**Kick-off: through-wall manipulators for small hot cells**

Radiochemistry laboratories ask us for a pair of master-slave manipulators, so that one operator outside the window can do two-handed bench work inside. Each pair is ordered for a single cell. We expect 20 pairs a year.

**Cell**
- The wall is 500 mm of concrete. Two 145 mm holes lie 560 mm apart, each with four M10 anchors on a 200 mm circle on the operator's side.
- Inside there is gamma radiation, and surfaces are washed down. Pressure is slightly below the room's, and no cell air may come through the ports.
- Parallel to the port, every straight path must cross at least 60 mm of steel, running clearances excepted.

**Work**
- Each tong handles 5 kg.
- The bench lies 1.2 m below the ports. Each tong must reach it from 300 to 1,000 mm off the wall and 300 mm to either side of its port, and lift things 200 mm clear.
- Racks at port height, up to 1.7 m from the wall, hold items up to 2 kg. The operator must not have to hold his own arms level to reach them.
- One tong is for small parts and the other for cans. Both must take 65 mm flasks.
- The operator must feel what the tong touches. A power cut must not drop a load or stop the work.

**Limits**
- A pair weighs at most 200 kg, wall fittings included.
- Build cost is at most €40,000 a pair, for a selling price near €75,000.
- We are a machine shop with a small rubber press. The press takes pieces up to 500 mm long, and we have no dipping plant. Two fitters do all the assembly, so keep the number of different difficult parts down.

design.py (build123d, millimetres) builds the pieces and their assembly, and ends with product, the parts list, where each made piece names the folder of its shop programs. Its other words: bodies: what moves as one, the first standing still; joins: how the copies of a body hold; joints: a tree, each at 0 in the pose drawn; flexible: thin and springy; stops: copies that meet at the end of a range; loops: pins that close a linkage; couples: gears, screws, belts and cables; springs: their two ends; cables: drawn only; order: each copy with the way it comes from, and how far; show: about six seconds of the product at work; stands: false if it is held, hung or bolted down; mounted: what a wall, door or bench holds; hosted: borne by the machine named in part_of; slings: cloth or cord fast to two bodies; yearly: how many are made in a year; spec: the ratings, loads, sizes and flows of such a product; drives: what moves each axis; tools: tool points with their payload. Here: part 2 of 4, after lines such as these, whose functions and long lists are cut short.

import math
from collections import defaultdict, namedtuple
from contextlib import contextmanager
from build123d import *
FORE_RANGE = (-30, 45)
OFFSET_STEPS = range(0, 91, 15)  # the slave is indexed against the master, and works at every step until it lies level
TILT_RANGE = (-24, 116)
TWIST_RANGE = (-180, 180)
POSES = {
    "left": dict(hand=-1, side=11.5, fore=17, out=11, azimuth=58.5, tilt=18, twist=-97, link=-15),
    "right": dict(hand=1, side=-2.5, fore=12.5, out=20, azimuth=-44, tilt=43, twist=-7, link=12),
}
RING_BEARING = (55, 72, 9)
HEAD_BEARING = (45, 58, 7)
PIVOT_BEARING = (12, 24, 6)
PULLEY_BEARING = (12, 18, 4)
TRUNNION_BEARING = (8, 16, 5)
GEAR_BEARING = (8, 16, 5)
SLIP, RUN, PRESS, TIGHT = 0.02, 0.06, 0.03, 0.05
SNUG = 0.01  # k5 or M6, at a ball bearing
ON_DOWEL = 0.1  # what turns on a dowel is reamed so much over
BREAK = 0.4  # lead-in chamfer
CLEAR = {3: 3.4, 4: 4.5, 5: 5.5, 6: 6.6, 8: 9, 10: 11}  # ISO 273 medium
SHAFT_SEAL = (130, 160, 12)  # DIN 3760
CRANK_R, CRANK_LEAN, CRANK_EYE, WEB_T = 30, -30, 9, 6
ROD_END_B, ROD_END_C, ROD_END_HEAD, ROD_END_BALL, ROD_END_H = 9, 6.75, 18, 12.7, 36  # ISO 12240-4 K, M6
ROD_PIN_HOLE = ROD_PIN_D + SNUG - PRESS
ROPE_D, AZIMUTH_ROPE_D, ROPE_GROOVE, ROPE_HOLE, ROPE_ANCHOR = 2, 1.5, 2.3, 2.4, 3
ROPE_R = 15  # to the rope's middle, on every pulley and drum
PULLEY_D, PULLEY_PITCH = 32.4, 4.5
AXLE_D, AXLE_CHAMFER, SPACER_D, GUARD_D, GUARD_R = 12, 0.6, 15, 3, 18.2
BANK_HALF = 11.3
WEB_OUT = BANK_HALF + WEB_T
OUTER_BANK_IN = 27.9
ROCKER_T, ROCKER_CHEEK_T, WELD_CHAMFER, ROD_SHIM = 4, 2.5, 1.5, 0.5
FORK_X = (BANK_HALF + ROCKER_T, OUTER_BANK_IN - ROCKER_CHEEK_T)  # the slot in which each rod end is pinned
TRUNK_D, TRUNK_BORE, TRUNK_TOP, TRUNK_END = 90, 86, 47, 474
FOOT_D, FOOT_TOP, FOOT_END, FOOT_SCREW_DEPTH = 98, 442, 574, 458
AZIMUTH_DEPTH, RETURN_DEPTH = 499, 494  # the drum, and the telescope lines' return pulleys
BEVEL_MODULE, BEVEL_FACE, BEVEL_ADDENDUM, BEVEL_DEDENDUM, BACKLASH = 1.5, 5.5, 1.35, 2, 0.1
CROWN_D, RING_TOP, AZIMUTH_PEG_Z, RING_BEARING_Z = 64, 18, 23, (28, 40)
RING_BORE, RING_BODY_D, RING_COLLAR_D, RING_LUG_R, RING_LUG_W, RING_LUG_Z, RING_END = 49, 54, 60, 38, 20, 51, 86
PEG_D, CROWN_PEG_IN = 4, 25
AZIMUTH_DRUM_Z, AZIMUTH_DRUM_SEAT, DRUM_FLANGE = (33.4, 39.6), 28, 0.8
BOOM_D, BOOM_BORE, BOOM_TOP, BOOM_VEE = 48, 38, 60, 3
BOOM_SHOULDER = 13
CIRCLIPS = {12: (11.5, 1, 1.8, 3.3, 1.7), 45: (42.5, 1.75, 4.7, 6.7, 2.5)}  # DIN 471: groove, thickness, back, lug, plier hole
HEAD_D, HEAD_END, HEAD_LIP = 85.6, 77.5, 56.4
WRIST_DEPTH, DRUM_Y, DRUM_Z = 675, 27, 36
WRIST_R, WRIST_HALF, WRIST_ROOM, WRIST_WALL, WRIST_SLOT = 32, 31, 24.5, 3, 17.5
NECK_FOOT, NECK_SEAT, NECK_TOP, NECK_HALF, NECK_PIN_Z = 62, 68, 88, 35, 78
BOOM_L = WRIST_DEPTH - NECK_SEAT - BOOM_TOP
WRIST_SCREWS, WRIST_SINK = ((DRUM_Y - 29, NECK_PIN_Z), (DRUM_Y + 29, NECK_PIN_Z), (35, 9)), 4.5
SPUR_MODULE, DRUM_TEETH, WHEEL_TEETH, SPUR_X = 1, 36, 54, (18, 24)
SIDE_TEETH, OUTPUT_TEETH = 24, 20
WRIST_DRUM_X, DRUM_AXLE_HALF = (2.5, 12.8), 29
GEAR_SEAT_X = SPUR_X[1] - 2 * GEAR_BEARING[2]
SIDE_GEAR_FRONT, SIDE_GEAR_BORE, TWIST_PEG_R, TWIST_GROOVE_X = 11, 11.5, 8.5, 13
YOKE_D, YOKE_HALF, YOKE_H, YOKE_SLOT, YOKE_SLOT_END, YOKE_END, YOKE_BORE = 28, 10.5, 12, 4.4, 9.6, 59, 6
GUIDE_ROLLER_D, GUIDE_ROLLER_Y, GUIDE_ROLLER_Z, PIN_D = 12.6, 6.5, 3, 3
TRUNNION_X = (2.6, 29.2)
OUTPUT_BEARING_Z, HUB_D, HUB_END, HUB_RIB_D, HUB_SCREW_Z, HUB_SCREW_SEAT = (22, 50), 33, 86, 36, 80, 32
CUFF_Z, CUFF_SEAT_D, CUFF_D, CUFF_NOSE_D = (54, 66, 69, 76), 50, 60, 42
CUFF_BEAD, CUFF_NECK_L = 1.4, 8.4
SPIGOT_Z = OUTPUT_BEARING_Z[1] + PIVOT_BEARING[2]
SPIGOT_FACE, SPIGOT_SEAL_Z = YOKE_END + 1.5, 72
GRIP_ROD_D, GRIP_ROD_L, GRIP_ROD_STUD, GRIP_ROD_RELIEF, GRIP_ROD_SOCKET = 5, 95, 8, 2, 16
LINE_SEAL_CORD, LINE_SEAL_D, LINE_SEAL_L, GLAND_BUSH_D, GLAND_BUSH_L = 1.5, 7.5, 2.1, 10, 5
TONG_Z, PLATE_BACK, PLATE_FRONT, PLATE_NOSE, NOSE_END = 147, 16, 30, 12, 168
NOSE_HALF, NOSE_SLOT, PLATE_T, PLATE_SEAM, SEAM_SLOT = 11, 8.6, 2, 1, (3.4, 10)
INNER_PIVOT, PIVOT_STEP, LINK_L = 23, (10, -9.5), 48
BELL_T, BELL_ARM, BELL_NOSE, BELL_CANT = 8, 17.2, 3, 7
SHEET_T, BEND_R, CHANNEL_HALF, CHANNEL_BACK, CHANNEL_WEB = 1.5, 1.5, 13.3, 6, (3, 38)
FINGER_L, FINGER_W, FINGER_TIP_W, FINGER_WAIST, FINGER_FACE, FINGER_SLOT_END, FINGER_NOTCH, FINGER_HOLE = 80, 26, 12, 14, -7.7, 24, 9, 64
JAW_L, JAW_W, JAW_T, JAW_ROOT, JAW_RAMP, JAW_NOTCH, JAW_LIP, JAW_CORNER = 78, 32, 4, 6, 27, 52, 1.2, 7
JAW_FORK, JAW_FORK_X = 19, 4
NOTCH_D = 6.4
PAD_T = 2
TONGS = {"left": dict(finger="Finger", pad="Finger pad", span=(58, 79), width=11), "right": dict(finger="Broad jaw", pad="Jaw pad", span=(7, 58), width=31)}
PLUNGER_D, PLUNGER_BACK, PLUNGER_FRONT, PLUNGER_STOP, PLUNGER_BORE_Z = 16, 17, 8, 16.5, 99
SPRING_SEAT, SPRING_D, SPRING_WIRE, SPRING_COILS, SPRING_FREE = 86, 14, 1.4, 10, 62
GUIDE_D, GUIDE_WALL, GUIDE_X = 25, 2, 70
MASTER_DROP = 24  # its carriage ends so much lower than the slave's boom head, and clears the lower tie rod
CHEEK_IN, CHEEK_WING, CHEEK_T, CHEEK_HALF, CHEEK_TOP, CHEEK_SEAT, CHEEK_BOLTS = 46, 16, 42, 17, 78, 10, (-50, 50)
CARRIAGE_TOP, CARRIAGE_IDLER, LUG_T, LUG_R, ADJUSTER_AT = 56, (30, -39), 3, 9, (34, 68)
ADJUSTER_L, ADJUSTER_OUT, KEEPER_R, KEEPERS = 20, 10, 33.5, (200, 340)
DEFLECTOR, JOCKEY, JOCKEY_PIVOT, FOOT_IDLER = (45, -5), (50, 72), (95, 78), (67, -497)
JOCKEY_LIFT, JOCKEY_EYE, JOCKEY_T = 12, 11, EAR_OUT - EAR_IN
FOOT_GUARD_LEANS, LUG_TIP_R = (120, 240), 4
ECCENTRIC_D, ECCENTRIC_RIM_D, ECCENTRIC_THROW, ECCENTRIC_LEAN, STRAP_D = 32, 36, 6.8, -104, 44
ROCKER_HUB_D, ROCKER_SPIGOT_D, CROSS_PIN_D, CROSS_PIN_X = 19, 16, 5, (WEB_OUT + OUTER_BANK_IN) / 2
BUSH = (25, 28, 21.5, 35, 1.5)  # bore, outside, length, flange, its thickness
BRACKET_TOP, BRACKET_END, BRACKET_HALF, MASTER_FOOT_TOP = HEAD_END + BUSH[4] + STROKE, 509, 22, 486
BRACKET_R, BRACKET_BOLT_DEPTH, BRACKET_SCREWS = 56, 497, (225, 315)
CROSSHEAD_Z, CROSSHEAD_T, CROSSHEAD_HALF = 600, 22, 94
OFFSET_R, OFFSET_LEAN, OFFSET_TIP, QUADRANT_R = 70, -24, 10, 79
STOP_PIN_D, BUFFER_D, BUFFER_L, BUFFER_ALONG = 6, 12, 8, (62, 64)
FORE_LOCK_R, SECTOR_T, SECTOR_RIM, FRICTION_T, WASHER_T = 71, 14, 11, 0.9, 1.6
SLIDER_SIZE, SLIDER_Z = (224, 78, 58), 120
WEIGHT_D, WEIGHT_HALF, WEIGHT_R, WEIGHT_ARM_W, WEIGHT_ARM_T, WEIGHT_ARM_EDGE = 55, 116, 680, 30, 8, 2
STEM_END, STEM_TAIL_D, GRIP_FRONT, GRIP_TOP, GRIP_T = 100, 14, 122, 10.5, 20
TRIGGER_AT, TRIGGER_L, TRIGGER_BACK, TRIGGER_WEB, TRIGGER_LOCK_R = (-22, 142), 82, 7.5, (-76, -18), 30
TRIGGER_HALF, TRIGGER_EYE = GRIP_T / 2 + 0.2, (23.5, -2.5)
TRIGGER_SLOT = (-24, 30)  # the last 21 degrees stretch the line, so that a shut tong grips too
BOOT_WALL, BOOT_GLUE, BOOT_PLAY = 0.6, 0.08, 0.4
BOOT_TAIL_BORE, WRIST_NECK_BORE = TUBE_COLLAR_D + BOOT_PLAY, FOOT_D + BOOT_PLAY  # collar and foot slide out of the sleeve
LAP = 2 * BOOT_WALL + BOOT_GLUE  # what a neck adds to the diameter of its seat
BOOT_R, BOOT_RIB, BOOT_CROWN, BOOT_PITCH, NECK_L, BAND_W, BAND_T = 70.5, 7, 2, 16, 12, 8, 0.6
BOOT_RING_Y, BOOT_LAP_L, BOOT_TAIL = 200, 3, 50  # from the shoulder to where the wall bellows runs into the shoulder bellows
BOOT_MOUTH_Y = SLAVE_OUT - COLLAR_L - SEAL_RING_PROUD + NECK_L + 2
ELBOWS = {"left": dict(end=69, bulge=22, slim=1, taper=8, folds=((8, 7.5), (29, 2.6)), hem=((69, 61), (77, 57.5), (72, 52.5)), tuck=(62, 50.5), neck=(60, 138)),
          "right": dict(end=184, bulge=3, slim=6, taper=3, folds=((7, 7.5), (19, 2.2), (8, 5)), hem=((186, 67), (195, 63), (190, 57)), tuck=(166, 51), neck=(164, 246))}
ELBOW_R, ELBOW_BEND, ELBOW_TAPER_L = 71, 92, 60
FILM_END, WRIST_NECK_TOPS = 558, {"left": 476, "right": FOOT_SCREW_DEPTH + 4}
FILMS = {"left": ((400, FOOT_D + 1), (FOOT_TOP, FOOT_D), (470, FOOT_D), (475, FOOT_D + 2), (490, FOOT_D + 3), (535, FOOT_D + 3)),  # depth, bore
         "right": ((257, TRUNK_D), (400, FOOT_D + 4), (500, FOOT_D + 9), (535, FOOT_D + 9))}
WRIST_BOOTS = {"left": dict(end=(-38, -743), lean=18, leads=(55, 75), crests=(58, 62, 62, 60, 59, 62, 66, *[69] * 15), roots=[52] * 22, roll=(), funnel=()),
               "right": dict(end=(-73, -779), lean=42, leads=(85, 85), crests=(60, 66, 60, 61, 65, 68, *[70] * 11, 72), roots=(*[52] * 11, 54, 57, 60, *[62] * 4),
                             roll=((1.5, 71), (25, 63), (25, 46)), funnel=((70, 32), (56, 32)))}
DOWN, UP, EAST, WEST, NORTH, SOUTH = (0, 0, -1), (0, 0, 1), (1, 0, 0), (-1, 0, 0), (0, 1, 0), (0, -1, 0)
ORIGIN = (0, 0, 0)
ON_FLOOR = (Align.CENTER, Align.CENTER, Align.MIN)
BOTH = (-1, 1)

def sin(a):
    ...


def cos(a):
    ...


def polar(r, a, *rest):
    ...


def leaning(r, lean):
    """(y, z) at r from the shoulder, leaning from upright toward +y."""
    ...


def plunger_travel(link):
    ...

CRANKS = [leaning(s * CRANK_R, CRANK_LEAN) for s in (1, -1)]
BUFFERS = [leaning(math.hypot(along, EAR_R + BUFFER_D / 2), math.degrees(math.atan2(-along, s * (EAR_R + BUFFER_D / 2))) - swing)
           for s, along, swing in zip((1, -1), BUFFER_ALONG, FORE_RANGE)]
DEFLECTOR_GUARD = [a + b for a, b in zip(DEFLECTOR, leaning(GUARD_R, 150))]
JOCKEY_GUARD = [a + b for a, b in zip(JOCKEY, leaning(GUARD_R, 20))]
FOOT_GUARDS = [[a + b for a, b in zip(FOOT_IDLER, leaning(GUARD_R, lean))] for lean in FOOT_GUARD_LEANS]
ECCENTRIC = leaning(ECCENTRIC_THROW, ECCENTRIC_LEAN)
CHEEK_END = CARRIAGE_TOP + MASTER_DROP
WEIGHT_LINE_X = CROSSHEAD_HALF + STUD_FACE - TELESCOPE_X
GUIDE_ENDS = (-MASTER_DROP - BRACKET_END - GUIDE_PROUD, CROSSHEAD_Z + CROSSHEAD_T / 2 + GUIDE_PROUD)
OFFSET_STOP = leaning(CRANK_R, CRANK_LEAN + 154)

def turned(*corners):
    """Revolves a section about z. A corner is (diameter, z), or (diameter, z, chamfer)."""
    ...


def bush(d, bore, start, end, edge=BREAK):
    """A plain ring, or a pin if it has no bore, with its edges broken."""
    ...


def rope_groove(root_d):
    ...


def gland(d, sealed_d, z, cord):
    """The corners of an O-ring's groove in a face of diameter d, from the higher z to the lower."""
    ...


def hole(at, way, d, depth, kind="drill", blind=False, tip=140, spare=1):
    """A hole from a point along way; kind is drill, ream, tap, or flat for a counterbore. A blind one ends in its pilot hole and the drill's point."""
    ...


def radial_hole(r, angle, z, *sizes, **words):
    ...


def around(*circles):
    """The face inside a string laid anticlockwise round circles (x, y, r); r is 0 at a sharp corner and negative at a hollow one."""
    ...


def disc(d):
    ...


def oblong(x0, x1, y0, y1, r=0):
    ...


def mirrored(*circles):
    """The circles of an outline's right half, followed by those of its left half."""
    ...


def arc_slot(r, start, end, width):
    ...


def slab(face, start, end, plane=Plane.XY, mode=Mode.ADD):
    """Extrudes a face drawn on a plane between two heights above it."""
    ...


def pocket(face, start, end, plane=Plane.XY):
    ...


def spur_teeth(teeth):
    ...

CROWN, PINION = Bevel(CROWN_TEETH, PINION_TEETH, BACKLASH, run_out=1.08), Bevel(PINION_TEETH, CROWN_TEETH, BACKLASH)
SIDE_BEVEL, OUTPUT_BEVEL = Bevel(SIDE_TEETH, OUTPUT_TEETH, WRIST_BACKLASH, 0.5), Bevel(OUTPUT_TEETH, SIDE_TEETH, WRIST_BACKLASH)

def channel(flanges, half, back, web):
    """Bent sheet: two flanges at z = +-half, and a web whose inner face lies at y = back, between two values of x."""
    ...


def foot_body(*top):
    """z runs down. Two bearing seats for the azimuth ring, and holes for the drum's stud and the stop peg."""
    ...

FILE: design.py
def make_crown_gear():
    toe, heel = CROWN.tips()
    seat = RING_BEARING[0] + RUN
    with BuildPart() as gear:
        turned((RING_BORE, toe[1]), toe, (CROWN_D, heel[1]), (CROWN_D, RING_BEARING_Z[0] - 1), (RING_COLLAR_D, RING_BEARING_Z[0] - 1), (RING_COLLAR_D, RING_BEARING_Z[0]),
               (seat, RING_BEARING_Z[0], BREAK), (seat, RING_TOP - 0.3), (RING_BORE, RING_TOP - 0.3))
        CROWN.cut()
        radial_hole(CROWN_D / 2, 90, AZIMUTH_PEG_Z, PEG_D, 5, "ream")
    return gear.part


def drum_anchors(start, end, rope_d):
    """Each of the two lines hooks its swaged end into a hole beside a flange. One winds on where the other has wound off."""
    inset = DRUM_FLANGE + ROPE_ANCHOR / 2 + 0.1
    for a, z in ((-20, start + inset), (20, end - inset)):
        radial_hole(ROPE_R - rope_d / 2, a, z, ROPE_ANCHOR, ROPE_ANCHOR, blind=True, tip=118)


def drum_barrel(start, end, rope_d):
    """The corners of a rope drum between its two flanges."""
    barrel = 2 * ROPE_R - rope_d
    return (PULLEY_D, start), (PULLEY_D, start + DRUM_FLANGE), (barrel, start + DRUM_FLANGE), (barrel, end - DRUM_FLANGE), (PULLEY_D, end - DRUM_FLANGE), (PULLEY_D, end)


def make_azimuth_drum():
    toe, heel = PINION.tips()
    lip, seat, root = PULLEY_BEARING[1] - 2, PULLEY_BEARING[1] - SNUG / 2, PINION.corner(-BEVEL_DEDENDUM - 0.3)
    with BuildPart() as drum:
        turned((lip, toe[1]), toe, (PULLEY_D, heel[1]), root, (root[0], AZIMUTH_DRUM_Z[0]), *drum_barrel(*AZIMUTH_DRUM_Z, AZIMUTH_ROPE_D),
               (seat, AZIMUTH_DRUM_Z[1], BREAK), (seat, AZIMUTH_DRUM_SEAT), (lip, AZIMUTH_DRUM_SEAT))
        PINION.cut()
        drum_anchors(*AZIMUTH_DRUM_Z, AZIMUTH_ROPE_D)
    return drum.part


def make_boom():
    """z runs down from its top."""
    seat, clip = HEAD_BEARING[0], BOOM_SHOULDER - HEAD_BEARING[2]
    groove, ring = CIRCLIPS[seat][:2]
    with BuildPart() as boom:
        turned((BOOM_BORE, 0), (seat, 0, 0.6), (seat, clip - ring - 0.1), (groove, clip - ring - 0.1), (groove, clip), (seat, clip),
               (seat, BOOM_SHOULDER), (BOOM_D, BOOM_SHOULDER), (BOOM_D, BOOM_L, 0.6), (BOOM_BORE, BOOM_L))
        vee = around((0, BOOM_D / 2 - BOOM_VEE, 0), (2 * BOOM_VEE, BOOM_D / 2 + BOOM_VEE, 0), (-2 * BOOM_VEE, BOOM_D / 2 + BOOM_VEE, 0))
        for turn in (0, 180):
            pocket(Rot(0, 0, turn) * vee, 0, BOOM_L)
            radial_hole(BOOM_D / 2, turn, BOOM_L + NECK_SEAT - NECK_PIN_Z, PEG_D, 6, "ream")
    return boom.part


# ---------------------------------------------------------------- wrist, the same in master and slave

def wrist_half(s):
    """The half on the side s of the parting, x = 0. The ends of its slot are the tilt stops."""
    drum_room, throat = SPUR_MODULE * DRUM_TEETH / 2 + 2, BOOM_BORE / 2
    outline = around((0, 0, WRIST_R), (*WRIST_SCREWS[2], 7), (DRUM_Y, DRUM_Z, drum_room + 2 * WRIST_WALL), (DRUM_Y + NECK_HALF - 8, NECK_FOOT + 2, 8), (DRUM_Y + NECK_HALF - 2, NECK_TOP - 2, 2),
                     (DRUM_Y - NECK_HALF + 2, NECK_TOP - 2, 2), (DRUM_Y - NECK_HALF - 30, NECK_FOOT - 10, -30))
    room = around((0, 0, WRIST_R - WRIST_WALL), (32, 10.5, -4), (DRUM_Y, DRUM_Z, drum_room), (DRUM_Y + throat - 5.5, NECK_FOOT - 5.5, 5.5),
                  (DRUM_Y - throat + 5.5, NECK_FOOT - 5.5, 5.5), (-0.5, 36, -6))
    ends = [Vector(polar(HUB_D / 2, a + turn)) + polar(r, a) for a, turn, radii in ((-90 - TILT_RANGE[1], -90, (0, 60)), (-90 - TILT_RANGE[0], 90, (60, 0))) for r in radii]
    slot = around(*[(p.X, p.Y, 0) for p in (*ends[:2], Vector(-60, -60), *ends[2:])])
    with BuildPart() as half:
        slab(outline, 0, s * WRIST_HALF, Plane.YZ)
        pocket(room, 0, s * WRIST_ROOM, Plane.YZ)
        pocket(slot, 0, s * WRIST_SLOT, Plane.YZ)
        pocket(disc(TRUNNION_BEARING[1]), 0, s * (WRIST_ROOM + TRUNNION_BEARING[2]), Plane.YZ)
        pocket(disc(TRUNNION_BEARING[1] - 3), 0, s * WRIST_HALF, Plane.YZ)
        pocket(Pos(DRUM_Y, DRUM_Z) * disc(AXLE_D), 0, s * (DRUM_AXLE_HALF + 0.3), Plane.YZ)
        pocket(Pos(0, DRUM_Y) * disc(BOOM_D), NECK_SEAT, NECK_TOP)
        pocket(Pos(0, DRUM_Y) * disc(BOOM_BORE - 0.4), NECK_FOOT - 6, NECK_SEAT)
        hole((s * WRIST_HALF, DRUM_Y, NECK_PIN_Z), (-s, 0, 0), PEG_D, 8, "ream")
        for spot in WRIST_SCREWS:
            if s > 0:
                hole((WRIST_HALF, *spot), WEST, CLEAR[4], WRIST_HALF)
                hole((WRIST_HALF, *spot), WEST, 8, WRIST_SINK, "flat")
            else:
                hole((0, *spot), WEST, 4, 10, "tap", blind=True)
    return half.part


def make_wrist_housing_left():
    return wrist_half(-1)


def make_wrist_housing_right():
    return wrist_half(1)


def make_wrist_drum():
    start, end = WRIST_DRUM_X
    tip, seat, width = SPUR_MODULE * (DRUM_TEETH + 2), PULLEY_BEARING[1] - SNUG, PULLEY_BEARING[2]
    outer = WRIST_ROOM - (PULLEY_PITCH + width) / 2
    with BuildPart() as drum:
        turned((seat, start, 0.3), *drum_barrel(start, end, ROPE_D)[:-1], (PULLEY_D, SPUR_X[0]), (tip, SPUR_X[0]), (tip, SPUR_X[1]), (seat, SPUR_X[1], 0.3),
               (seat, outer), (seat - 2, outer), (seat - 2, start + width), (seat, start + width))
        spur_teeth(DRUM_TEETH)
        drum_anchors(start, end, ROPE_D)
    return drum.part


def make_side_gear():
    """A bevel and a spur wheel in one. A peg of the yoke runs in the groove of its face and ends the twist."""
    toe, heel = SIDE_BEVEL.tips()
    tip, swing = SPUR_MODULE * (WHEEL_TEETH + 2), TWIST_RANGE[1] * OUTPUT_TEETH / SIDE_TEETH
    seat, bore, root = GEAR_BEARING[1] - SNUG / 2, SIDE_GEAR_BORE, SIDE_BEVEL.corner(-BEVEL_DEDENDUM - 0.3)
    with BuildPart() as gear:
        turned((bore, SIDE_GEAR_FRONT), (toe[0] * SIDE_GEAR_FRONT / toe[1], SIDE_GEAR_FRONT), heel, root, (root[0], SPUR_X[0]), (tip, SPUR_X[0]), (tip, SPUR_X[1]),
               (seat, SPUR_X[1], 0.3), (seat, GEAR_SEAT_X), (bore, GEAR_SEAT_X))
        SIDE_BEVEL.cut()
        spur_teeth(WHEEL_TEETH)
        pocket(arc_slot(TWIST_PEG_R, 181 - swing, 179 + swing, PIN_D + 0.4), 0, TWIST_GROOVE_X)
    return gear.part


def make_wrist_yoke():
    """z runs out along the tong. The grip line passes between two rollers in its slot, and through its shaft."""
    shoulder, seat = PIVOT_BEARING[0] + 3, PIVOT_BEARING[0]
    with BuildPart() as yoke:
        turned((YOKE_BORE, -YOKE_H), (YOKE_D, -YOKE_H, 1), (YOKE_D, YOKE_H, 1), (shoulder, YOKE_H), (shoulder, OUTPUT_BEARING_Z[0]), (seat, OUTPUT_BEARING_Z[0]),
               (seat, SPIGOT_Z), (11.5, SPIGOT_Z), (11.5, SPIGOT_Z + 1.1), (seat, SPIGOT_Z + 1.1), (seat, YOKE_END, BREAK), (YOKE_BORE, YOKE_END))  # groove to DIN 471
        for s in BOTH:
            pocket(oblong(-YOKE_D, YOKE_D, -YOKE_H, YOKE_H), s * YOKE_HALF, s * YOKE_D, Plane.YZ)
            hole((YOKE_HALF, s * GUIDE_ROLLER_Y, GUIDE_ROLLER_Z), WEST, PIN_D, 2 * YOKE_HALF, "ream")
        pocket(oblong(-YOKE_SLOT / 2, YOKE_SLOT / 2, -YOKE_D, YOKE_D), -YOKE_H, YOKE_SLOT_END)
        hole((YOKE_HALF, 0, 0), WEST, TRUNNION_BEARING[0], 2 * YOKE_HALF, "ream")
        hole((YOKE_HALF, 0, -TWIST_PEG_R), WEST, PIN_D, 2 * YOKE_HALF, "ream")
    return yoke.part


def make_trunnion():
    d = TRUNNION_BEARING[0]
    seat = d + SNUG / 2
    with BuildPart() as pin:
        turned((0, TRUNNION_X[0]), (d + PRESS, TRUNNION_X[0], BREAK), (d + PRESS, YOKE_HALF), (d + 1.8, YOKE_HALF), (d + 1.8, GEAR_SEAT_X), (seat, GEAR_SEAT_X), (seat, TRUNNION_X[1], BREAK), (0, TRUNNION_X[1]))
    return pin.part


def make_guide_roller():
    with BuildPart() as roller:
        turned((PIN_D + ON_DOWEL, -2), (GUIDE_ROLLER_D, -2, 0.3), (GUIDE_ROLLER_D, 2, 0.3), (PIN_D + ON_DOWEL, 2))
        rope_groove(2 * GUIDE_ROLLER_Y - ROPE_GROOVE)
    return roller.part


def make_output_gear():
    """A bevel with a long hub, which carries the boot's cuff and takes the spigot of the tong or the handle."""
    toe, heel = OUTPUT_BEVEL.tips()
    root, seat, bore = OUTPUT_BEVEL.corner(-BEVEL_DEDENDUM - 0.3), PIVOT_BEARING[1] - SNUG, PIVOT_BEARING[0] + 5
    with BuildPart() as gear:
        turned((bore, toe[1]), toe, heel, root, (root[0], OUTPUT_BEARING_Z[0] - 1), (HUB_D, OUTPUT_BEARING_Z[0] - 1), (HUB_D, CUFF_Z[0] - 3), (HUB_RIB_D, CUFF_Z[0] - 3),
               (HUB_RIB_D, CUFF_Z[0]), (HUB_D, CUFF_Z[0]), (HUB_D, HUB_SCREW_Z - 5.5), (HUB_SCREW_SEAT, HUB_SCREW_Z - 4), (HUB_SCREW_SEAT, HUB_END, BREAK),
               (seat, HUB_END, 0.6), (seat, OUTPUT_BEARING_Z[0]), (bore, OUTPUT_BEARING_Z[0]))
        OUTPUT_BEVEL.cut()
        for a in (90, 270):
            radial_hole(HUB_SCREW_SEAT / 2, a, HUB_SCREW_Z, 4.3, 5)
    return gear.part


def make_bearing_spacer():
    with BuildPart() as sleeve:
        bush(PIVOT_BEARING[1] - 0.1, PIVOT_BEARING[1] - 3, OUTPUT_BEARING_Z[0] + PIVOT_BEARING[2], OUTPUT_BEARING_Z[1], 0.3)
    return sleeve.part


# ---------------------------------------------------------------- tong

def spigot(bore, *beyond, sealed=False):
    """The plug that tong and handle share, and the turned body beyond it."""
    d, relief = PIVOT_BEARING[1] - RUN, PIVOT_BEARING[1] - 4
    groove = gland(d, PIVOT_BEARING[1], SPIGOT_SEAL_Z, 2)[::-1] if sealed else ()
    turned((bore, SPIGOT_FACE), (relief, SPIGOT_FACE), (relief, SPIGOT_Z), (d, SPIGOT_Z, BREAK), *groove, (d, HUB_END + 0.2), (HUB_D, HUB_END + 0.2, BREAK), *beyond)
    for a in (90, 270):
        radial_hole(d / 2, a, HUB_SCREW_Z, 4, 5.5, "tap", blind=True)


def make_tong_shank():
    bore, seat = GRIP_ROD_D + 0.3, SPIGOT_FACE + GLAND_BUSH_L
    with BuildPart() as shank:
        spigot(GLAND_BUSH_D, (HUB_D, NOSE_END, 1), (PLUNGER_D, NOSE_END, BREAK), (PLUNGER_D, PLUNGER_BORE_Z), (SPRING_D + 1, PLUNGER_BORE_Z), (SPRING_D + 1, SPRING_SEAT), (bore, SPRING_SEAT),
               (bore, seat + LINE_SEAL_L), (LINE_SEAL_D, seat + LINE_SEAL_L), (LINE_SEAL_D, seat, 0.3), (GLAND_BUSH_D, seat), sealed=True)
        for s in BOTH:
            pocket(oblong(-HUB_D, HUB_D, TONG_Z - PLATE_BACK - 0.2, NOSE_END), s * NOSE_HALF, s * HUB_D, Plane.XZ)
        pocket(oblong(-HUB_D, HUB_D, -NOSE_SLOT / 2, NOSE_SLOT / 2), TONG_Z - 11, NOSE_END)
        hole((0, NOSE_HALF, TONG_Z + PLUNGER_STOP), SOUTH, PIN_D, 2 * NOSE_HALF, "ream")
    return shank.part


def make_tong_plunger():
    """The noses of both bell cranks lie in its groove. The grip rod is screwed into its back, with thread lock."""
    d, half = PLUNGER_D - RUN, BELL_NOSE + 0.05
    with BuildPart() as plunger:
        turned((0, -PLUNGER_BACK), (d, -PLUNGER_BACK, BREAK), (d, -half), (5, -half), (5, half), (d, half), (d, PLUNGER_FRONT, BREAK), (0, PLUNGER_FRONT))
        hole((0, 0, -PLUNGER_BACK), UP, 4, GRIP_ROD_STUD + 1.5, "tap", blind=True)
    return plunger.part


def make_grip_rod():
    """Solid and polished, it carries the grip through the line seal; z = 0 at its shoulder. The line is swaged into its socket, which stays on the boot's side of the seal."""
    d, neck = GRIP_ROD_D - SLIP, 3
    with BuildPart() as rod:
        turned((0, -GRIP_ROD_L), (d, -GRIP_ROD_L, 0.3), (d, -1.5), (d - 0.5, 0), (neck, 0), (neck, GRIP_ROD_RELIEF), (4, GRIP_ROD_RELIEF), (4, GRIP_ROD_STUD, 0.5), (0, GRIP_ROD_STUD))
        hole((0, 0, -GRIP_ROD_L), UP, ROPE_D + 0.2, GRIP_ROD_SOCKET, blind=True)  # drawn as before swaging
    return rod.part


def make_gland_bush():
    """It guides the grip rod, and closes the line seal's groove."""
    bore, d = GRIP_ROD_D + ON_DOWEL, GLAND_BUSH_D + PRESS
    with BuildPart() as liner:
        turned((bore, 0), (d, 0, 0.2), (d, GLAND_BUSH_L, BREAK), (bore, GLAND_BUSH_L))
    return liner.part


def spring_length(unit):
    return TONG_Z + plunger_travel(POSES[unit]["link"]) - PLUNGER_BACK - SPRING_SEAT


def tong_spring(unit):
    with BuildPart() as spring:
        Cylinder(SPRING_D / 2, spring_length(unit), align=ON_FLOOR)
        Hole(SPRING_D / 2 - SPRING_WIRE)
    return spring.part


def make_left_tong_spring():
    return tong_spring("left")


def make_right_tong_spring():
    return tong_spring("right")


def make_tong_plate():
    """Half of a shield. Two lie on each flat of the shank, and are welded to it in the seam between them; the plunger's stop pin goes in through that seam."""
    outer, seam, (width, length) = (INNER_PIVOT + PIVOT_STEP[0], PIVOT_STEP[1]), PLATE_SEAM / 2, SEAM_SLOT
    with BuildPart() as plate:
        slab(around((seam + 1, 1 - PLATE_BACK, 1), (HUB_D / 2, 4 - PLATE_BACK, 4), (*outer, 5), (PLATE_NOSE - 1.5, PLATE_FRONT - 1.5, 1.5), (seam + 0.5, PLATE_FRONT - 0.5, 0.5)), 0, PLATE_T)
        pocket(oblong(-width / 2, width / 2, PLUNGER_STOP - length / 2, PLUNGER_STOP + length / 2, 1.1), 0, PLATE_T)
        for spot in ((INNER_PIVOT, 0), outer):
            hole((*spot, PLATE_T), DOWN, PIN_D, PLATE_T, "ream")
    return plate.part


def make_bell_crank():
    with BuildPart() as crank:
        slab(around((0, 0, 5.2), (0, LINK_L, 3.6), (-7.2, 6.8, -3), (*polar(-14, BELL_CANT - 18), -2.6), (*polar(-BELL_ARM, BELL_CANT), BELL_NOSE),
                    (*polar(-14, BELL_CANT + 18), -2.6)), -BELL_T / 2, BELL_T / 2)
        hole((0, 0, BELL_T / 2), DOWN, 6, BELL_T, "ream")
        hole((0, LINK_L, BELL_T / 2), DOWN, PIN_D + ON_DOWEL, BELL_T, "ream")
    return crank.part


def make_crank_pivot():
    """A sleeve that is pressed through the bell crank, and turns on a dowel between the plates."""
    with BuildPart() as pivot:
        turned((PIN_D + ON_DOWEL, 0.1 - NOSE_HALF), (6 + SLIP, 0.1 - NOSE_HALF, 0.3), (6 + SLIP, NOSE_HALF - 0.1, 0.3), (PIN_D + ON_DOWEL, NOSE_HALF - 0.1))
    return pivot.part


def link_flanges():
    return [around((0, 0, CHANNEL_BACK - BEND_R), (LINK_L, 0, CHANNEL_BACK - BEND_R))] * 2


def make_channel_link():
    outside = CHANNEL_HALF + SHEET_T
    with BuildPart() as link:
        channel(link_flanges(), CHANNEL_HALF, CHANNEL_BACK, CHANNEL_WEB)
        for x in (0, LINK_L):
            hole((x, 0, outside), DOWN, PIN_D + ON_DOWEL, 2 * outside, "ream")
    return link.part


def finger_root(slot_end):
    """The slot for the bell crank, and the holes for both pins."""
    pocket(oblong(-20, slot_end, -BELL_T / 2 - 0.2, BELL_T / 2 + 0.2, 3.2), -20, 20, Plane.YZ)
    for spot in ((0, 0), PIVOT_STEP):
        hole((*spot, FINGER_W / 2), DOWN, PIN_D, FINGER_W, "ream")


def make_finger():
    """Its inner pivot is the origin. It is hollowed behind the pad, so that the tips meet first."""
    side = around((0, 0, 4.2), (*PIVOT_STEP, 4.2), (19, 20, -14), (FINGER_FACE + 3, FINGER_L - 2, 2), (FINGER_FACE, FINGER_L, 0), (FINGER_FACE, TONGS["left"]["span"][0] - 1, 0),
                  (-12, 44, -8), (-10, 16, -8))
    with BuildPart() as finger:
        slab(side, -FINGER_W / 2, FINGER_W / 2)
        for s in BOTH:
            pocket(around((FINGER_WAIST, s * FINGER_W / 2, 0), (FINGER_L, s * FINGER_TIP_W / 2, 0), (FINGER_L, s * FINGER_W / 2, 0)), -20, 20, Plane.YZ)
            pocket(Pos(FINGER_NOTCH, s * FINGER_W / 2) * disc(NOTCH_D), -20, 20, Plane.YZ)  # a rack holds the tong here while it is changed
        finger_root(FINGER_SLOT_END)
        hole((FINGER_FACE, FINGER_HOLE, 0), EAST, PEG_D, 9)  # a worn pad is pushed off through it
    return finger.part


def make_broad_jaw():
    """A flat jaw for cans and flasks, on the pins of the finger. Its pad lies behind a lip at the tip."""
    back, lip, pad_end, half = FINGER_FACE + JAW_T, FINGER_FACE - JAW_LIP, TONGS["right"]["span"][1], JAW_W / 2
    side = around((FINGER_FACE + 3, -1.2, 3), (*PIVOT_STEP, 4.2), (back + 8, JAW_RAMP, -8), (back - 1, JAW_L - 1, 1), (lip, JAW_L, 0), (lip, pad_end + 5, 0),
                  (FINGER_FACE - 6.5, pad_end, -6.5))
    with BuildPart() as jaw:
        slab(side, -half, half)
        for s in BOTH:
            pocket(Pos(0, s * (FINGER_W / 2 + 5)) * oblong(-30, JAW_ROOT, -5, 5, NOTCH_D / 2), -20, 20, Plane.YZ)  # the channel link passes here
            pocket(around((JAW_NOTCH, s * (half - 2), NOTCH_D / 2), (JAW_NOTCH, s * JAW_W, NOTCH_D / 2)), -20, 20, Plane.YZ)
            pocket(around((JAW_L - JAW_CORNER, s * half, 0), (JAW_L, s * (half - JAW_CORNER), 0), (JAW_L, s * half, 0)), -20, 20, Plane.YZ)
        pocket(oblong(-20, JAW_RAMP, -JAW_FORK / 2, JAW_FORK / 2), JAW_FORK_X, 20, Plane.YZ)
        finger_root(JAW_ROOT + 1)
    return jaw.part

def tong_pad(unit):
    half = TONGS[unit]["width"] / 2
    with BuildPart() as pad:
        slab(oblong(*TONGS[unit]["span"], -half, half, 2), 0, PAD_T)
    return pad.part


def make_finger_pad():
    return tong_pad("left")


def make_jaw_pad():
    return tong_pad("right")


def make_cuff():
    """The boot ends on it, and the output gear turns in its O-ring."""
    start, rim, nose, end = CUFF_Z
    bore, gland, mid, bead = HUB_D + 0.2, HUB_D + 3.3, (start + end) / 2, CUFF_SEAT_D + 5
    with BuildPart() as cuff:
        turned((bore, start, 0.6), (bead, start, BREAK), (bead, start + CUFF_BEAD), (CUFF_SEAT_D, start + CUFF_BEAD),
               (CUFF_SEAT_D, rim), (CUFF_D, rim, 0.6), (CUFF_D, nose, 1), (CUFF_NOSE_D, nose + 1.5), (CUFF_NOSE_D, end, 1.5), (bore, end, 0.6),
               (bore, mid + 1.3), (gland, mid + 1.3), (gland, mid - 1.3), (bore, mid - 1.3))
    return cuff.part


# ---------------------------------------------------------------- master arm

def make_rocker():
    """It works the tie rods. The offset pin sets it to the master arm, in one of seven holes."""
    first, last = (leaning(QUADRANT_R - 8, OFFSET_LEAN - a) for a in (OFFSET_STEPS[0] - 3, OFFSET_STEPS[-1] + 3))
    with BuildPart() as rocker:
        slab(around((*CRANKS[1], CRANK_EYE + 0.5), (0, 0, 14), (*first, 8.01), (0, 0, QUADRANT_R), (*last, 8.01)), 0, ROCKER_T)
        hole((0, 0, ROCKER_T), DOWN, ROCKER_SPIGOT_D, ROCKER_T, "ream")
        for crank in CRANKS:
            hole((*crank, ROCKER_T), DOWN, ROD_PIN_HOLE, ROCKER_T, "ream")
        for a in OFFSET_STEPS:
            hole((*leaning(OFFSET_R, OFFSET_LEAN - a), ROCKER_T), DOWN, OFFSET_TIP, ROCKER_T, "ream")
    return rocker.part


def make_rocker_cheek():
    """It stands beside the rocker on the same hub, and makes a fork with it for both tie rods."""
    with BuildPart() as plate:
        slab(around((*CRANKS[1], CRANK_EYE - 1), (0, 0, 14), (*CRANKS[0], CRANK_EYE - 1), (0, 0, 14)), 0, ROCKER_CHEEK_T)
        hole((0, 0, ROCKER_CHEEK_T), DOWN, ROCKER_HUB_D + 0.05, ROCKER_CHEEK_T, "ream")
        for crank in CRANKS:
            hole((*crank, ROCKER_CHEEK_T), DOWN, ROD_PIN_HOLE, ROCKER_CHEEK_T, "ream")
    return plate.part


def make_rocker_hub():
    bore, spigot_d = AXLE_D + SLIP, ROCKER_SPIGOT_D - RUN
    with BuildPart() as hub:
        turned((bore, BANK_HALF, 0.3), (spigot_d, BANK_HALF, 0.3), (spigot_d, FORK_X[0]), (ROCKER_HUB_D, FORK_X[0]), (ROCKER_HUB_D, OUTER_BANK_IN, WELD_CHAMFER), (bore, OUTER_BANK_IN, 0.3))
        radial_hole(ROCKER_HUB_D / 2, 90 - ECCENTRIC_LEAN, CROSS_PIN_X, CROSS_PIN_D, ROCKER_HUB_D, "ream")
    return hub.part


def make_eccentric():
    """Indexing frees 3.9 mm of each line a step. The eccentric lifts the jockey by half of that, and so keeps all nine lengths within 0.5 mm."""
    journal, rim = ECCENTRIC_D - RUN, WEB_OUT + 0.2
    with BuildPart() as sheave:
        turned((0, BANK_HALF), (journal, BANK_HALF, BREAK), (journal, rim), (ECCENTRIC_RIM_D, rim), (ECCENTRIC_RIM_D, OUTER_BANK_IN, BREAK), (0, OUTER_BANK_IN))
        hole((-ECCENTRIC_THROW, 0, OUTER_BANK_IN), DOWN, AXLE_D, OUTER_BANK_IN - BANK_HALF, "ream")
        radial_hole(ECCENTRIC_RIM_D / 2, 180, CROSS_PIN_X, CROSS_PIN_D, ECCENTRIC_RIM_D, "ream")
    return sheave.part


def make_eccentric_strap():
    length = math.dist(ECCENTRIC, JOCKEY)
    with BuildPart() as strap:
        slab(around((0, 0, STRAP_D / 2), (0, length, JOCKEY_EYE)) - disc(ECCENTRIC_D), 0, WEB_T)
        hole((0, length, WEB_T), DOWN, AXLE_D + 0.05, WEB_T, "ream")
    return strap.part


def make_jockey_lever():
    """Two are pinned to one shaft, and keep the jockey's axle level."""
    with BuildPart() as lever:
        slab(around((*JOCKEY, JOCKEY_EYE), (*JOCKEY_PIVOT, JOCKEY_EYE), (*JOCKEY_GUARD, 5)), 0, JOCKEY_T)
        for spot in (JOCKEY, JOCKEY_PIVOT):
            hole((*spot, JOCKEY_T), DOWN, AXLE_D, JOCKEY_T, "ream")
        hole((*JOCKEY_GUARD, JOCKEY_T), DOWN, GUARD_D + 0.1, JOCKEY_T)
        hole((JOCKEY_PIVOT[0] + JOCKEY_EYE, JOCKEY_PIVOT[1], JOCKEY_T / 2), WEST, PEG_D, 2 * JOCKEY_EYE, "ream")
    return lever.part


def make_offset_pin():
    """z is measured from the arm's middle. It is screwed through the cheek until its head seats."""
    tip, head = OFFSET_TIP - RUN, CHEEK_IN + CHEEK_WING
    with BuildPart() as pin:
        turned((0, BANK_HALF), (tip, BANK_HALF, 0.8), (tip, CHEEK_IN - 1), (12, CHEEK_IN), (12, head - 4), (9.4, head - 4, 0.6), (9.4, head, 0.6), (22, head, 0.6), (22, head + 38, 1.5), (0, head + 38))
    return pin.part


def fore_lock_slot():
    return arc_slot(FORE_LOCK_R, 178 + FORE_RANGE[0], 182 + FORE_RANGE[1], CLEAR[8])


def cheek(s):
    """Its inner face is x = 0. The boss takes a guide tube; the wings take buffers, the shafts of deflector and jockey, and the fore lock's slot or the offset pin."""
    pin, wing = leaning(OFFSET_R, OFFSET_LEAN), s * CHEEK_WING
    inward, outward, wall = (-s, 0, 0), (s, 0, 0), GUIDE_X - CHEEK_IN - GUIDE_D / 2
    corners = (pin[0] - 2, CHEEK_TOP - 14, 14), (*BUFFERS[0], 9), (BUFFERS[1][0], 11 - CHEEK_END, 11)
    outline = around((CHEEK_HALF + 1, 10 - CHEEK_END, 10), (*DEFLECTOR_GUARD, 11), (*JOCKEY_PIVOT, 14), (JOCKEY[0], JOCKEY[1] + JOCKEY_LIFT, 10),
                     (CHEEK_HALF + 2, CHEEK_TOP + 14, -14), *corners)
    with BuildPart() as block:
        slab(outline, 0, wing, Plane.YZ)
        if s < 0:
            first, last = ((*polar(FORE_LOCK_R, 180 + swing), SECTOR_RIM + 0.01) for swing in FORE_RANGE)
            sector = around((0, 0, 0), corners[0], first, (0, 0, FORE_LOCK_R + SECTOR_RIM), last, corners[-1])
            slab(sector - fore_lock_slot(), 0, -SECTOR_T, Plane.YZ)
        slab(oblong(-CHEEK_HALF, CHEEK_HALF, -CHEEK_END, CHEEK_TOP), 0, s * CHEEK_T, Plane.YZ)
        hole((s * (GUIDE_X - CHEEK_IN), 0, CHEEK_TOP), DOWN, GUIDE_D, CHEEK_TOP + CHEEK_END, "ream")
        hole(ORIGIN, outward, AXLE_D + 0.05, CHEEK_T, "ream")
        for spot in (DEFLECTOR, JOCKEY_PIVOT):
            hole((0, *spot), outward, AXLE_D + 0.05, CHEEK_SEAT, "ream", blind=True, tip=118, spare=0)
        hole((0, *DEFLECTOR_GUARD), outward, GUARD_D + 0.1, CHEEK_WING / 2 + 0.4, blind=True)
        for z in CHEEK_BOLTS:
            hole((s * CHEEK_T, 0, z), inward, CLEAR[6], CHEEK_T / 2)
            hole((0, 0, z), outward, 6, wall + 1, "tap")
        for spot in BUFFERS:
            hole((0, *spot), outward, STOP_PIN_D, CHEEK_WING, "ream")
        if s > 0:
            hole((0, *OFFSET_STOP), EAST, STOP_PIN_D, CHEEK_WING, "ream")
            hole((0, *pin), EAST, 12, CHEEK_WING, "tap")
    return block.part


def make_left_cheek():
    return cheek(-1)


def make_right_cheek():
    return cheek(1)


def make_guide_tube():
    """z = 0 at the shoulder."""
    with BuildPart() as tube:
        slab(disc(GUIDE_D - SLIP), *GUIDE_ENDS)
        Hole(GUIDE_D / 2 - GUIDE_WALL)
        for z in CHEEK_BOLTS:
            radial_hole(GUIDE_D / 2, 0, z, 6.4, GUIDE_D)
        radial_hole(GUIDE_D / 2, 0, 0, AXLE_D + 1, GUIDE_D)
        for z in (CROSSHEAD_Z, -MASTER_DROP - BRACKET_BOLT_DEPTH):
            radial_hole(GUIDE_D / 2, 90, z, 6.4, GUIDE_D)
    return tube.part


def guide_sockets(top, end, bolt):
    """Two bores for the guide tubes, each with a bolt across it."""
    for s in BOTH:
        pocket(Pos(s * GUIDE_X, 0) * disc(GUIDE_D), end, top)
        hole((s * GUIDE_X, BRACKET_HALF, bolt), SOUTH, CLEAR[6], BRACKET_HALF / 2)
        hole((s * GUIDE_X, -BRACKET_HALF, bolt), NORTH, 6, BRACKET_HALF / 2, "tap")


def make_foot_bracket():
    """Its top is z = 0. It ties the guide tubes, holds the master's foot, and carries five idlers in its nose, with a guard where the lines run on and one where they run off."""
    end, level, nose = BRACKET_TOP - BRACKET_END, BRACKET_TOP + FOOT_IDLER[1], FOOT_IDLER[0] + 24
    hollow = BRACKET_HALF + 8
    reach = math.sqrt((BRACKET_R + 8.01) ** 2 - hollow ** 2)
    with BuildPart() as bracket:
        slab(around(*mirrored((0, 0, BRACKET_R), (reach, -hollow, -8), (GUIDE_X + 10, 10 - BRACKET_HALF, 10), (GUIDE_X + 10, BRACKET_HALF - 10, 10), (reach, hollow, -8),
                              (0.001, 0, BRACKET_R), (hollow, reach, -8), (BRACKET_HALF - 8, nose - 8, 8))), end, 0)
        pocket(disc(FOOT_D + 0.05), end, BRACKET_TOP - MASTER_FOOT_TOP)
        pocket(disc(TRUNK_D), end, 0)
        pocket(oblong(-BANK_HALF, BANK_HALF, 0, nose - 4.5, 4.3), end, 0)
        guide_sockets(0, end, BRACKET_TOP - BRACKET_BOLT_DEPTH)
        hole((BRACKET_HALF, FOOT_IDLER[0], level), WEST, AXLE_D, 2 * BRACKET_HALF, "ream")
        for y, z in FOOT_GUARDS:
            for s in BOTH:
                hole((s * hollow, y, BRACKET_TOP + z), (-s, 0, 0), GUARD_D + 0.1, hollow)
        for a in BRACKET_SCREWS:
            radial_hole(BRACKET_R, a, level, 5, BRACKET_R - FOOT_D / 2 + 1, "tap")
    return bracket.part


def make_master_foot():
    top = MASTER_FOOT_TOP - AZIMUTH_DEPTH
    with BuildPart() as foot:
        foot_body((TRUNK_BORE, top, 0.6), (FOOT_D, top, 0.6))
    return foot.part


def make_carriage():
    """The master boom's head; z = 0 at the boom's top. It runs on the guide tubes and carries five idlers and their guard between its lugs."""
    top, end, floor = BOOM_TOP - CARRIAGE_TOP, BOOM_TOP - HEAD_END, HEAD_BEARING[2] - BOOM_SHOULDER
    y, z = CARRIAGE_IDLER[0], CARRIAGE_IDLER[1] + BOOM_TOP
    with BuildPart() as carriage:
        slab(around(*mirrored((0, 0, 34), (GUIDE_X, 0, 20), (WEIGHT_LINE_X, ROPE_R, 7), (66, 48, -22), (*ADJUSTER_AT, 7), (9, 72, -10))), end, top)
        for s in BOTH:
            slab(around((y - LUG_R, top, 0), (y + LUG_R, top, 0), (y, z, LUG_R), (y, z + GUARD_R, LUG_TIP_R), (y, z, LUG_R)), s * BANK_HALF, s * (BANK_HALF + LUG_T), Plane.YZ)
            pocket(Pos(s * GUIDE_X, 0) * disc(BUSH[1]), end, top)
            pocket(around((s * 19.4, 38, 5), (s * 28.5, 56, 5)), end, top)  # an azimuth line passes here
            hole((s * ADJUSTER_AT[0], ADJUSTER_AT[1], end), UP, 5, 12, "tap")
            hole((s * ADJUSTER_AT[0], ADJUSTER_AT[1], top), DOWN, CLEAR[5], top - end - 12, blind=True)
            hole((s * WEIGHT_LINE_X, ROPE_R, end), UP, ROPE_HOLE, top - end)
        for a in KEEPERS:  # two washers reach over the bearing's outer ring
            pocket(Pos(polar(KEEPER_R, a)) * disc(13), end, -BOOM_SHOULDER)
            hole(polar(KEEPER_R, a, -BOOM_SHOULDER), UP, 4, 8.5, "tap", blind=True)
        pocket(disc(HEAD_BEARING[1]), end, floor)
        pocket(disc(HEAD_LIP), end, 0.5)
        pocket(disc(BOOM_BORE + 2), end, z + LUG_R)
        pocket(oblong(-BANK_HALF - 3, BANK_HALF + 3, y + ROPE_R - 3, y + ROPE_R + 8, 4.5), end, top)
        hole((BANK_HALF + LUG_T, y, z), WEST, AXLE_D, 2 * (BANK_HALF + LUG_T), "ream")
        hole((BANK_HALF + LUG_T, y, z + GUARD_R), WEST, GUARD_D + 0.1, 2 * (BANK_HALF + LUG_T))
    return carriage.part


def make_crosshead():
    """It ties the tops of the guide tubes, and its weight balances the master arm."""
    with BuildPart() as bar:
        slab(oblong(-CROSSHEAD_HALF, CROSSHEAD_HALF, -BRACKET_HALF, BRACKET_HALF, 8), -CROSSHEAD_T / 2, CROSSHEAD_T / 2)
        guide_sockets(CROSSHEAD_T / 2, -CROSSHEAD_T / 2, 0)
        for s in BOTH:
            hole((s * CROSSHEAD_HALF, 0, 0), (-s, 0, 0), SPACER_D, CROSSHEAD_HALF - GUIDE_X, "ream")
    return bar.part


def make_sliding_weight():
    """As heavy as both booms with their wrists, tong and handle. It rises as they go down."""
    length, width, height = SLIDER_SIZE
    with BuildPart() as weight:
        slab(oblong(-length / 2, length / 2, -width / 2, width / 2, 6), 0, height)
        for s in BOTH:
            pocket(Pos(s * GUIDE_X, 0) * disc(BUSH[1]), 0, height)
            for y in (-ROPE_R, ROPE_R):
                hole((s * WEIGHT_LINE_X, y, height), DOWN, 6, height)
    return weight.part


def make_counterweight():
    """It stands opposite the slave arm at every step of the indexing, and balances it."""
    with BuildPart() as weight:
        bush(WEIGHT_D, 0, -WEIGHT_HALF, WEIGHT_HALF, 2)
        for s in BOTH:
            hole((0, 0, s * WEIGHT_HALF), (0, 0, -s), 10, 25, "tap", blind=True)
    return weight.part


def make_weight_arm():
    r = WEIGHT_ARM_W / 2
    with BuildPart() as arm:
        slab(oblong(-r, r, 0, WEIGHT_ARM_T, WEIGHT_ARM_EDGE), -WEIGHT_R - r, r, Plane.XZ)
        hole((0, 0, WEIGHT_ARM_T), DOWN, AXLE_D, WEIGHT_ARM_T, "ream")
        hole((0, WEIGHT_R, WEIGHT_ARM_T), DOWN, CLEAR[10], WEIGHT_ARM_T)
        radial_hole(r, 0, WEIGHT_ARM_T / 2, PEG_D, WEIGHT_ARM_W, "ream")
    return arm.part


def make_handle_stem():
    with BuildPart() as stem:
        spigot(YOKE_BORE, (HUB_D, STEM_END, 3), (STEM_TAIL_D - SLIP, STEM_END), (STEM_TAIL_D - SLIP, GRIP_FRONT, 0.6), (YOKE_BORE, GRIP_FRONT))
        radial_hole(STEM_TAIL_D / 2, 90, (STEM_END + GRIP_FRONT) / 2, 4, STEM_TAIL_D, "tap")
    return stem.part


def make_handle():
    """A pistol grip; y runs out along the stem."""
    x, y = TRIGGER_AT
    outline = around((GRIP_TOP - 3, STEM_END + 3, 3), (GRIP_TOP - 3, GRIP_FRONT - 3, 3), (-6, GRIP_FRONT + 7, -7), (x, y, 7), (x - 19, GRIP_FRONT + 9, -10), (-122, 82, 10), (-117, 70, 10),
                     (-22, STEM_END - 20, -20))
    with BuildPart() as handle:
        slab(outline, -GRIP_T / 2, GRIP_T / 2)
        chamfer(handle.faces().filter_by(Plane.XY).edges(), 2)
        hole((0, STEM_END, 0), NORTH, STEM_TAIL_D, GRIP_FRONT - STEM_END + 8, "ream")
        hole((GRIP_TOP, (STEM_END + GRIP_FRONT) / 2, 0), WEST, 4.3, 6)
        hole((x, y, GRIP_T / 2), DOWN, PEG_D, GRIP_T, "ream")
        hole((x, y - TRIGGER_LOCK_R, GRIP_T / 2), DOWN, 6, 12, "tap", blind=True)
    return handle.part


def trigger_flanges():
    """One has a sector. The lock screw runs in its slot, whose ends are the trigger's stops."""
    r, ends = TRIGGER_BACK - BEND_R, [-90 - a for a in TRIGGER_SLOT[::-1]]
    first, last = ((*polar(TRIGGER_LOCK_R, a), 7.01) for a in ends)
    blade = (*TRIGGER_EYE, r - TRIGGER_EYE[1]), (r - TRIGGER_L, 0, r)
    outline = around(*blade, (-26, -r - 4, -4), first, (0, 0, TRIGGER_LOCK_R + 7), last)
    return around(*blade, (0, -8, 10)), outline - arc_slot(TRIGGER_LOCK_R, ends[0] + 0.5, ends[1] - 0.5, CLEAR[6])


def make_trigger():
    outside = TRIGGER_HALF + SHEET_T
    with BuildPart() as trigger:
        channel(trigger_flanges(), TRIGGER_HALF, TRIGGER_BACK, TRIGGER_WEB)
        hole((0, 0, outside), DOWN, PEG_D + ON_DOWEL, 2 * outside, "ream")
        hole((*TRIGGER_EYE, outside), DOWN, AXLE_D + 0.05, 2 * outside, "ream")
    return trigger.part


# ---------------------------------------------------------------- boots
# A boot is a list of rings along its outside. A crown is the middle one of the three rings of a rolled edge.

Ring = namedtuple("Ring", "plane r crown", defaults=[False])


def ribs(count, depth):
    """(share of the length, drop below the crown) for the creases of each pleat: three in a fine one, six in a deep one."""
    fine, deep = ((0.2, 0), (0.5, depth), (0.8, 0)), ((0.06, depth), (0.17, BOOT_CROWN), (0.38, 0), (0.62, 0), (0.83, BOOT_CROWN), (0.94, depth))
    fold = deep if depth > 2 * BOOT_CROWN else fine
    return [((k + share) / count, drop) for k in range(count) for share, drop in fold]


def across(y, z, lean):
    """The plane through (y, z) whose normal leans from straight down toward -y."""
    return Plane((0, y, z), x_dir=(0, cos(lean), -sin(lean)), z_dir=(0, -sin(lean), -cos(lean)))


def neck(plane, start, end, seat_d):
    return [Ring(plane.offset(h), (seat_d - PRESS) / 2 + BOOT_WALL) for h in (start, end)]


def rolled(plane, spots):
    """Rings at (distance, radius), whose first three make a rounded edge."""
    return [Ring(plane.offset(h), r, k == 1) for k, (h, r) in enumerate(spots)]


def wall_bellows_rings():
    mouth, ribbed = across(0, 0, 180), BOOT_MOUTH_Y - BOOT_RING_Y - NECK_L
    folds = [Ring(mouth.offset(NECK_L + u * ribbed), BOOT_R - drop) for u, drop in ribs(round(ribbed / BOOT_PITCH), BOOT_RIB)[1:-1]]
    return neck(mouth, 0, NECK_L, SHAFT_SEAL[0]) + folds + neck(mouth.offset(NECK_L + ribbed), -1, BOOT_TAIL, BOOT_TAIL_BORE)


def shoulder_bellows_rings(unit):
    """The origin is the shoulder, and the trunk hangs along -z. The folds flatten toward the inside of the bend, and the skirt hangs loose over its own neck."""
    fore, sizes = POSES[unit]["fore"], ELBOWS[unit]
    turn, trunk = 90 - fore, across(0, 0, 0)
    corner, arc = ELBOW_BEND * sin(turn / 2) / cos(turn / 2), ELBOW_BEND * math.radians(turn)
    level, hanging = BOOT_RING_Y - BOOT_LAP_L - corner, sizes["end"] - corner
    folds = []
    for start, length, (count, depth) in zip((-level, 0, arc), (level, arc, hanging), sizes["folds"]):
        for u, drop in ribs(count, depth)[2:-2] if start else ribs(count, depth)[1:-1]:
            run = start + u * length
            share = min(max(run / arc, 0), 1)
            bulge, slim = (sizes[word] * sin(180 * share) for word in ("bulge", "slim"))
            taper = sizes["taper"] * max(1 - (arc + hanging - run) / ELBOW_TAPER_L, 0) ** 2
            flatten, lean = drop / 2 * (start == 0), turn * (1 - share)
            r = ELBOW_BEND + bulge + slim - flatten
            plane = across(ELBOW_BEND - r * cos(lean), r * sin(lean) - corner, lean).offset(run - share * arc)
            folds.append(Ring(plane, ELBOW_R - slim - taper - drop + flatten))
    mouth = neck(across(0, 0, turn), -BOOT_RING_Y, BOOT_LAP_L - BOOT_RING_Y + 1, BOOT_TAIL_BORE + LAP)
    return mouth + folds[1:] + rolled(trunk, (*sizes["hem"], sizes["tuck"])) + neck(trunk, *sizes["neck"], TRUNK_D + LAP)


def film_rings(unit):
    """z runs down from the shoulder. It hugs the trunk at its top and the neck of the wrist bellows at its end, and hangs loose between."""
    down = across(0, 0, 180)
    loose = [Ring(down.offset(z), (d - PRESS) / 2 + BOOT_WALL) for z, d in FILMS[unit]]
    return neck(down.offset(ELBOWS[unit]["neck"][1]), -NECK_L, 0, TRUNK_D) + loose + neck(down, FILM_END - BAND_W, FILM_END, WRIST_NECK_BORE + LAP)


def wrist_bellows_rings(unit):
    """The origin is where its long neck leaves the arm cover. Its deep folds open out as the boom goes down."""
    pose, sizes = POSES[unit], WRIST_BOOTS[unit]
    start, end = Vector(0, 0, -NECK_L), across(sizes["end"][0], sizes["end"][1] + FILM_END, sizes["lean"])
    path = Edge.make_bezier(start, start - (0, 0, sizes["leads"][0]), end.origin - end.z_dir * sizes["leads"][1], end.origin)
    folds, count = [], len(sizes["crests"])
    for u, drop in ribs(count, BOOT_RIB)[1:None if sizes["roll"] else -1]:
        spot, way = path @ u, path % u
        r = sizes["roots"][int(u * count)] if drop == BOOT_RIB else sizes["crests"][int(u * count)] - drop
        folds.append(Ring(across(spot.Y, spot.Z, math.degrees(math.atan2(-way.Y, -way.Z))), r))
    shank = across(-DRUM_Y, FILM_END - WRIST_DEPTH - pose["out"], pose["tilt"])
    folds += rolled(end, sizes["roll"]) + [Ring(shank.offset(h), r) for h, r in sizes["funnel"]]
    return neck(across(0, 0, 0), WRIST_NECK_TOPS[unit] - FILM_END, NECK_L, WRIST_NECK_BORE) + folds + neck(shank, CUFF_Z[1] - CUFF_NECK_L, CUFF_Z[1], CUFF_SEAT_D)


def lining(rings):
    """The rings of the inside, one wall from those of the outside."""
    sides = []
    for s in BOTH:
        spots = [ring.plane.origin + ring.plane.x_dir * s * ring.r for ring in rings]
        normals = [(b - a).normalized().cross(Vector(s, 0, 0)) for a, b in zip(spots, spots[1:])]
        sides.append([p + (m + n) * (BOOT_WALL / (1 + m.dot(n))) for p, m, n in zip(spots, normals[:1] + normals, normals + normals[-1:])])
    return [Ring(Plane((a + b) / 2, x_dir=b - a, z_dir=(b - a).cross(Vector(EAST))), (b - a).length / 2, ring.crown) for a, b, ring in zip(*sides, rings)]


def hide(rings):
    """The faces from ring to ring: rounded over each crown, straight elsewhere."""
    circles = [Edge.make_circle(ring.r, ring.plane) for ring in rings]
    rounded = [Shell.make_loft([Wire([c]) for c in circles[k - 1:k + 2]]).face() for k, ring in enumerate(rings) if ring.crown]
    return rounded + [Face.make_surface_from_curves(*circles[k:k + 2]) for k in range(len(rings) - 1) if not (rings[k].crown or rings[k + 1].crown)]


def boot(rings):
    with BuildPart() as hose:
        add(Solid(Shell(hide(rings + lining(rings)[::-1] + rings[:1]))))
    return hose.part


def make_wall_bellows():
    return boot(wall_bellows_rings())


def make_left_shoulder_bellows():
    return boot(shoulder_bellows_rings("left"))


def make_right_shoulder_bellows():
    return boot(shoulder_bellows_rings("right"))


def make_left_arm_cover():
    return boot(film_rings("left"))


def make_right_arm_cover():
    return boot(film_rings("right"))


def make_left_wrist_bellows():
    return boot(wrist_bellows_rings("left"))


def make_right_wrist_bellows():
    return boot(wrist_bellows_rings("right"))


# ---------------------------------------------------------------- bought parts

def race(size):
    return size[0] + 0.32 * (size[1] - size[0])


def raceway(size, play):
    """Where the two rings part."""
    d, ridge, width = race(size) + play, 0.3 * (size[1] - size[0]), size[2]
    balls = [(d, 0.3 * width), (d + ridge, 0.5 * width), (d, 0.7 * width)] if size >= HEAD_BEARING else []
    return (d, 0), *balls, (d, width)


def make_inner_ring(size):
    with BuildPart() as ring:
        turned((size[0], 0), *raceway(size, 0), (size[0], size[2]))
    return ring.part


def make_outer_ring(size):
    with BuildPart() as ring:
        turned((size[1], 0), *raceway(size, 0.06), (size[1], size[2]))
    return ring.part


def make_pulley_bearing():
    bore, d, width = PULLEY_BEARING
    with BuildPart() as bearing:
        bush(d, 0, -width / 2, width / 2, 0.2)
        Cylinder(race(PULLEY_BEARING) / 2, PULLEY_PITCH)
        Hole(bore / 2)
    return bearing.part


def hexagon(flats):
    return around(*[polar(flats / 2 / cos(30), a, 0) for a in range(0, 360, 60)])


def make_cap_screw(d, length):
    head, key = {4: (7, 3), 6: (10, 5), 10: (16, 8)}[d]  # ISO 4762
    with BuildPart() as screw:
        turned((0, -length), (d, -length, 0.12 * d), (d, 0), (head, 0), (head, d, 0.1 * d), (0, d))
        pocket(hexagon(key), 0.45 * d, d)
    return screw.part


def make_button_screw(d, length):
    head, key = {4: (7.6, 2.5), 8: (14, 5)}[d]  # ISO 7380
    with BuildPart() as screw:
        turned((0, -length), (d, -length, 0.12 * d), (d, 0), (head, 0), (head, 0.1 * d), (0.8 * head, 0.35 * d), (0.5 * head, 0.55 * d), (0, 0.55 * d))
        pocket(hexagon(key), 0.2 * d, d)
    return screw.part


def make_set_screw(d, length):
    with BuildPart() as screw:
        turned((0, -length), (d, -length, 0.12 * d), (d, 0), (0, 0))
        pocket(hexagon(d / 2), -0.4 * d, 0)
    return screw.part


def make_dowel(d, length, over=PRESS):
    with BuildPart() as pin:
        bush(d + over, 0, 0, length, 0.1 * d)
    return pin.part


def make_lock_nut():
    with BuildPart() as nut:
        slab(hexagon(8), 0, 4)
        Hole(3)
    return nut.part


def make_rod_end():
    """Its ball's bore runs along z, its shank along +y."""
    with BuildPart() as eye:
        Cylinder(ROD_END_HEAD / 2, ROD_END_C)
        Cylinder(3, ROD_END_H, rotation=(-90, 0, 0), align=ON_FLOOR)
        Sphere(ROD_END_BALL / 2 + 0.03, mode=Mode.SUBTRACT)
    return eye.part


def make_rod_end_ball():
    with BuildPart() as ball:
        Sphere(ROD_END_BALL / 2)
        Box(2 * ROD_END_BALL, 2 * ROD_END_BALL, ROD_END_B, mode=Mode.INTERSECT)
        Hole(3)
    return ball.part
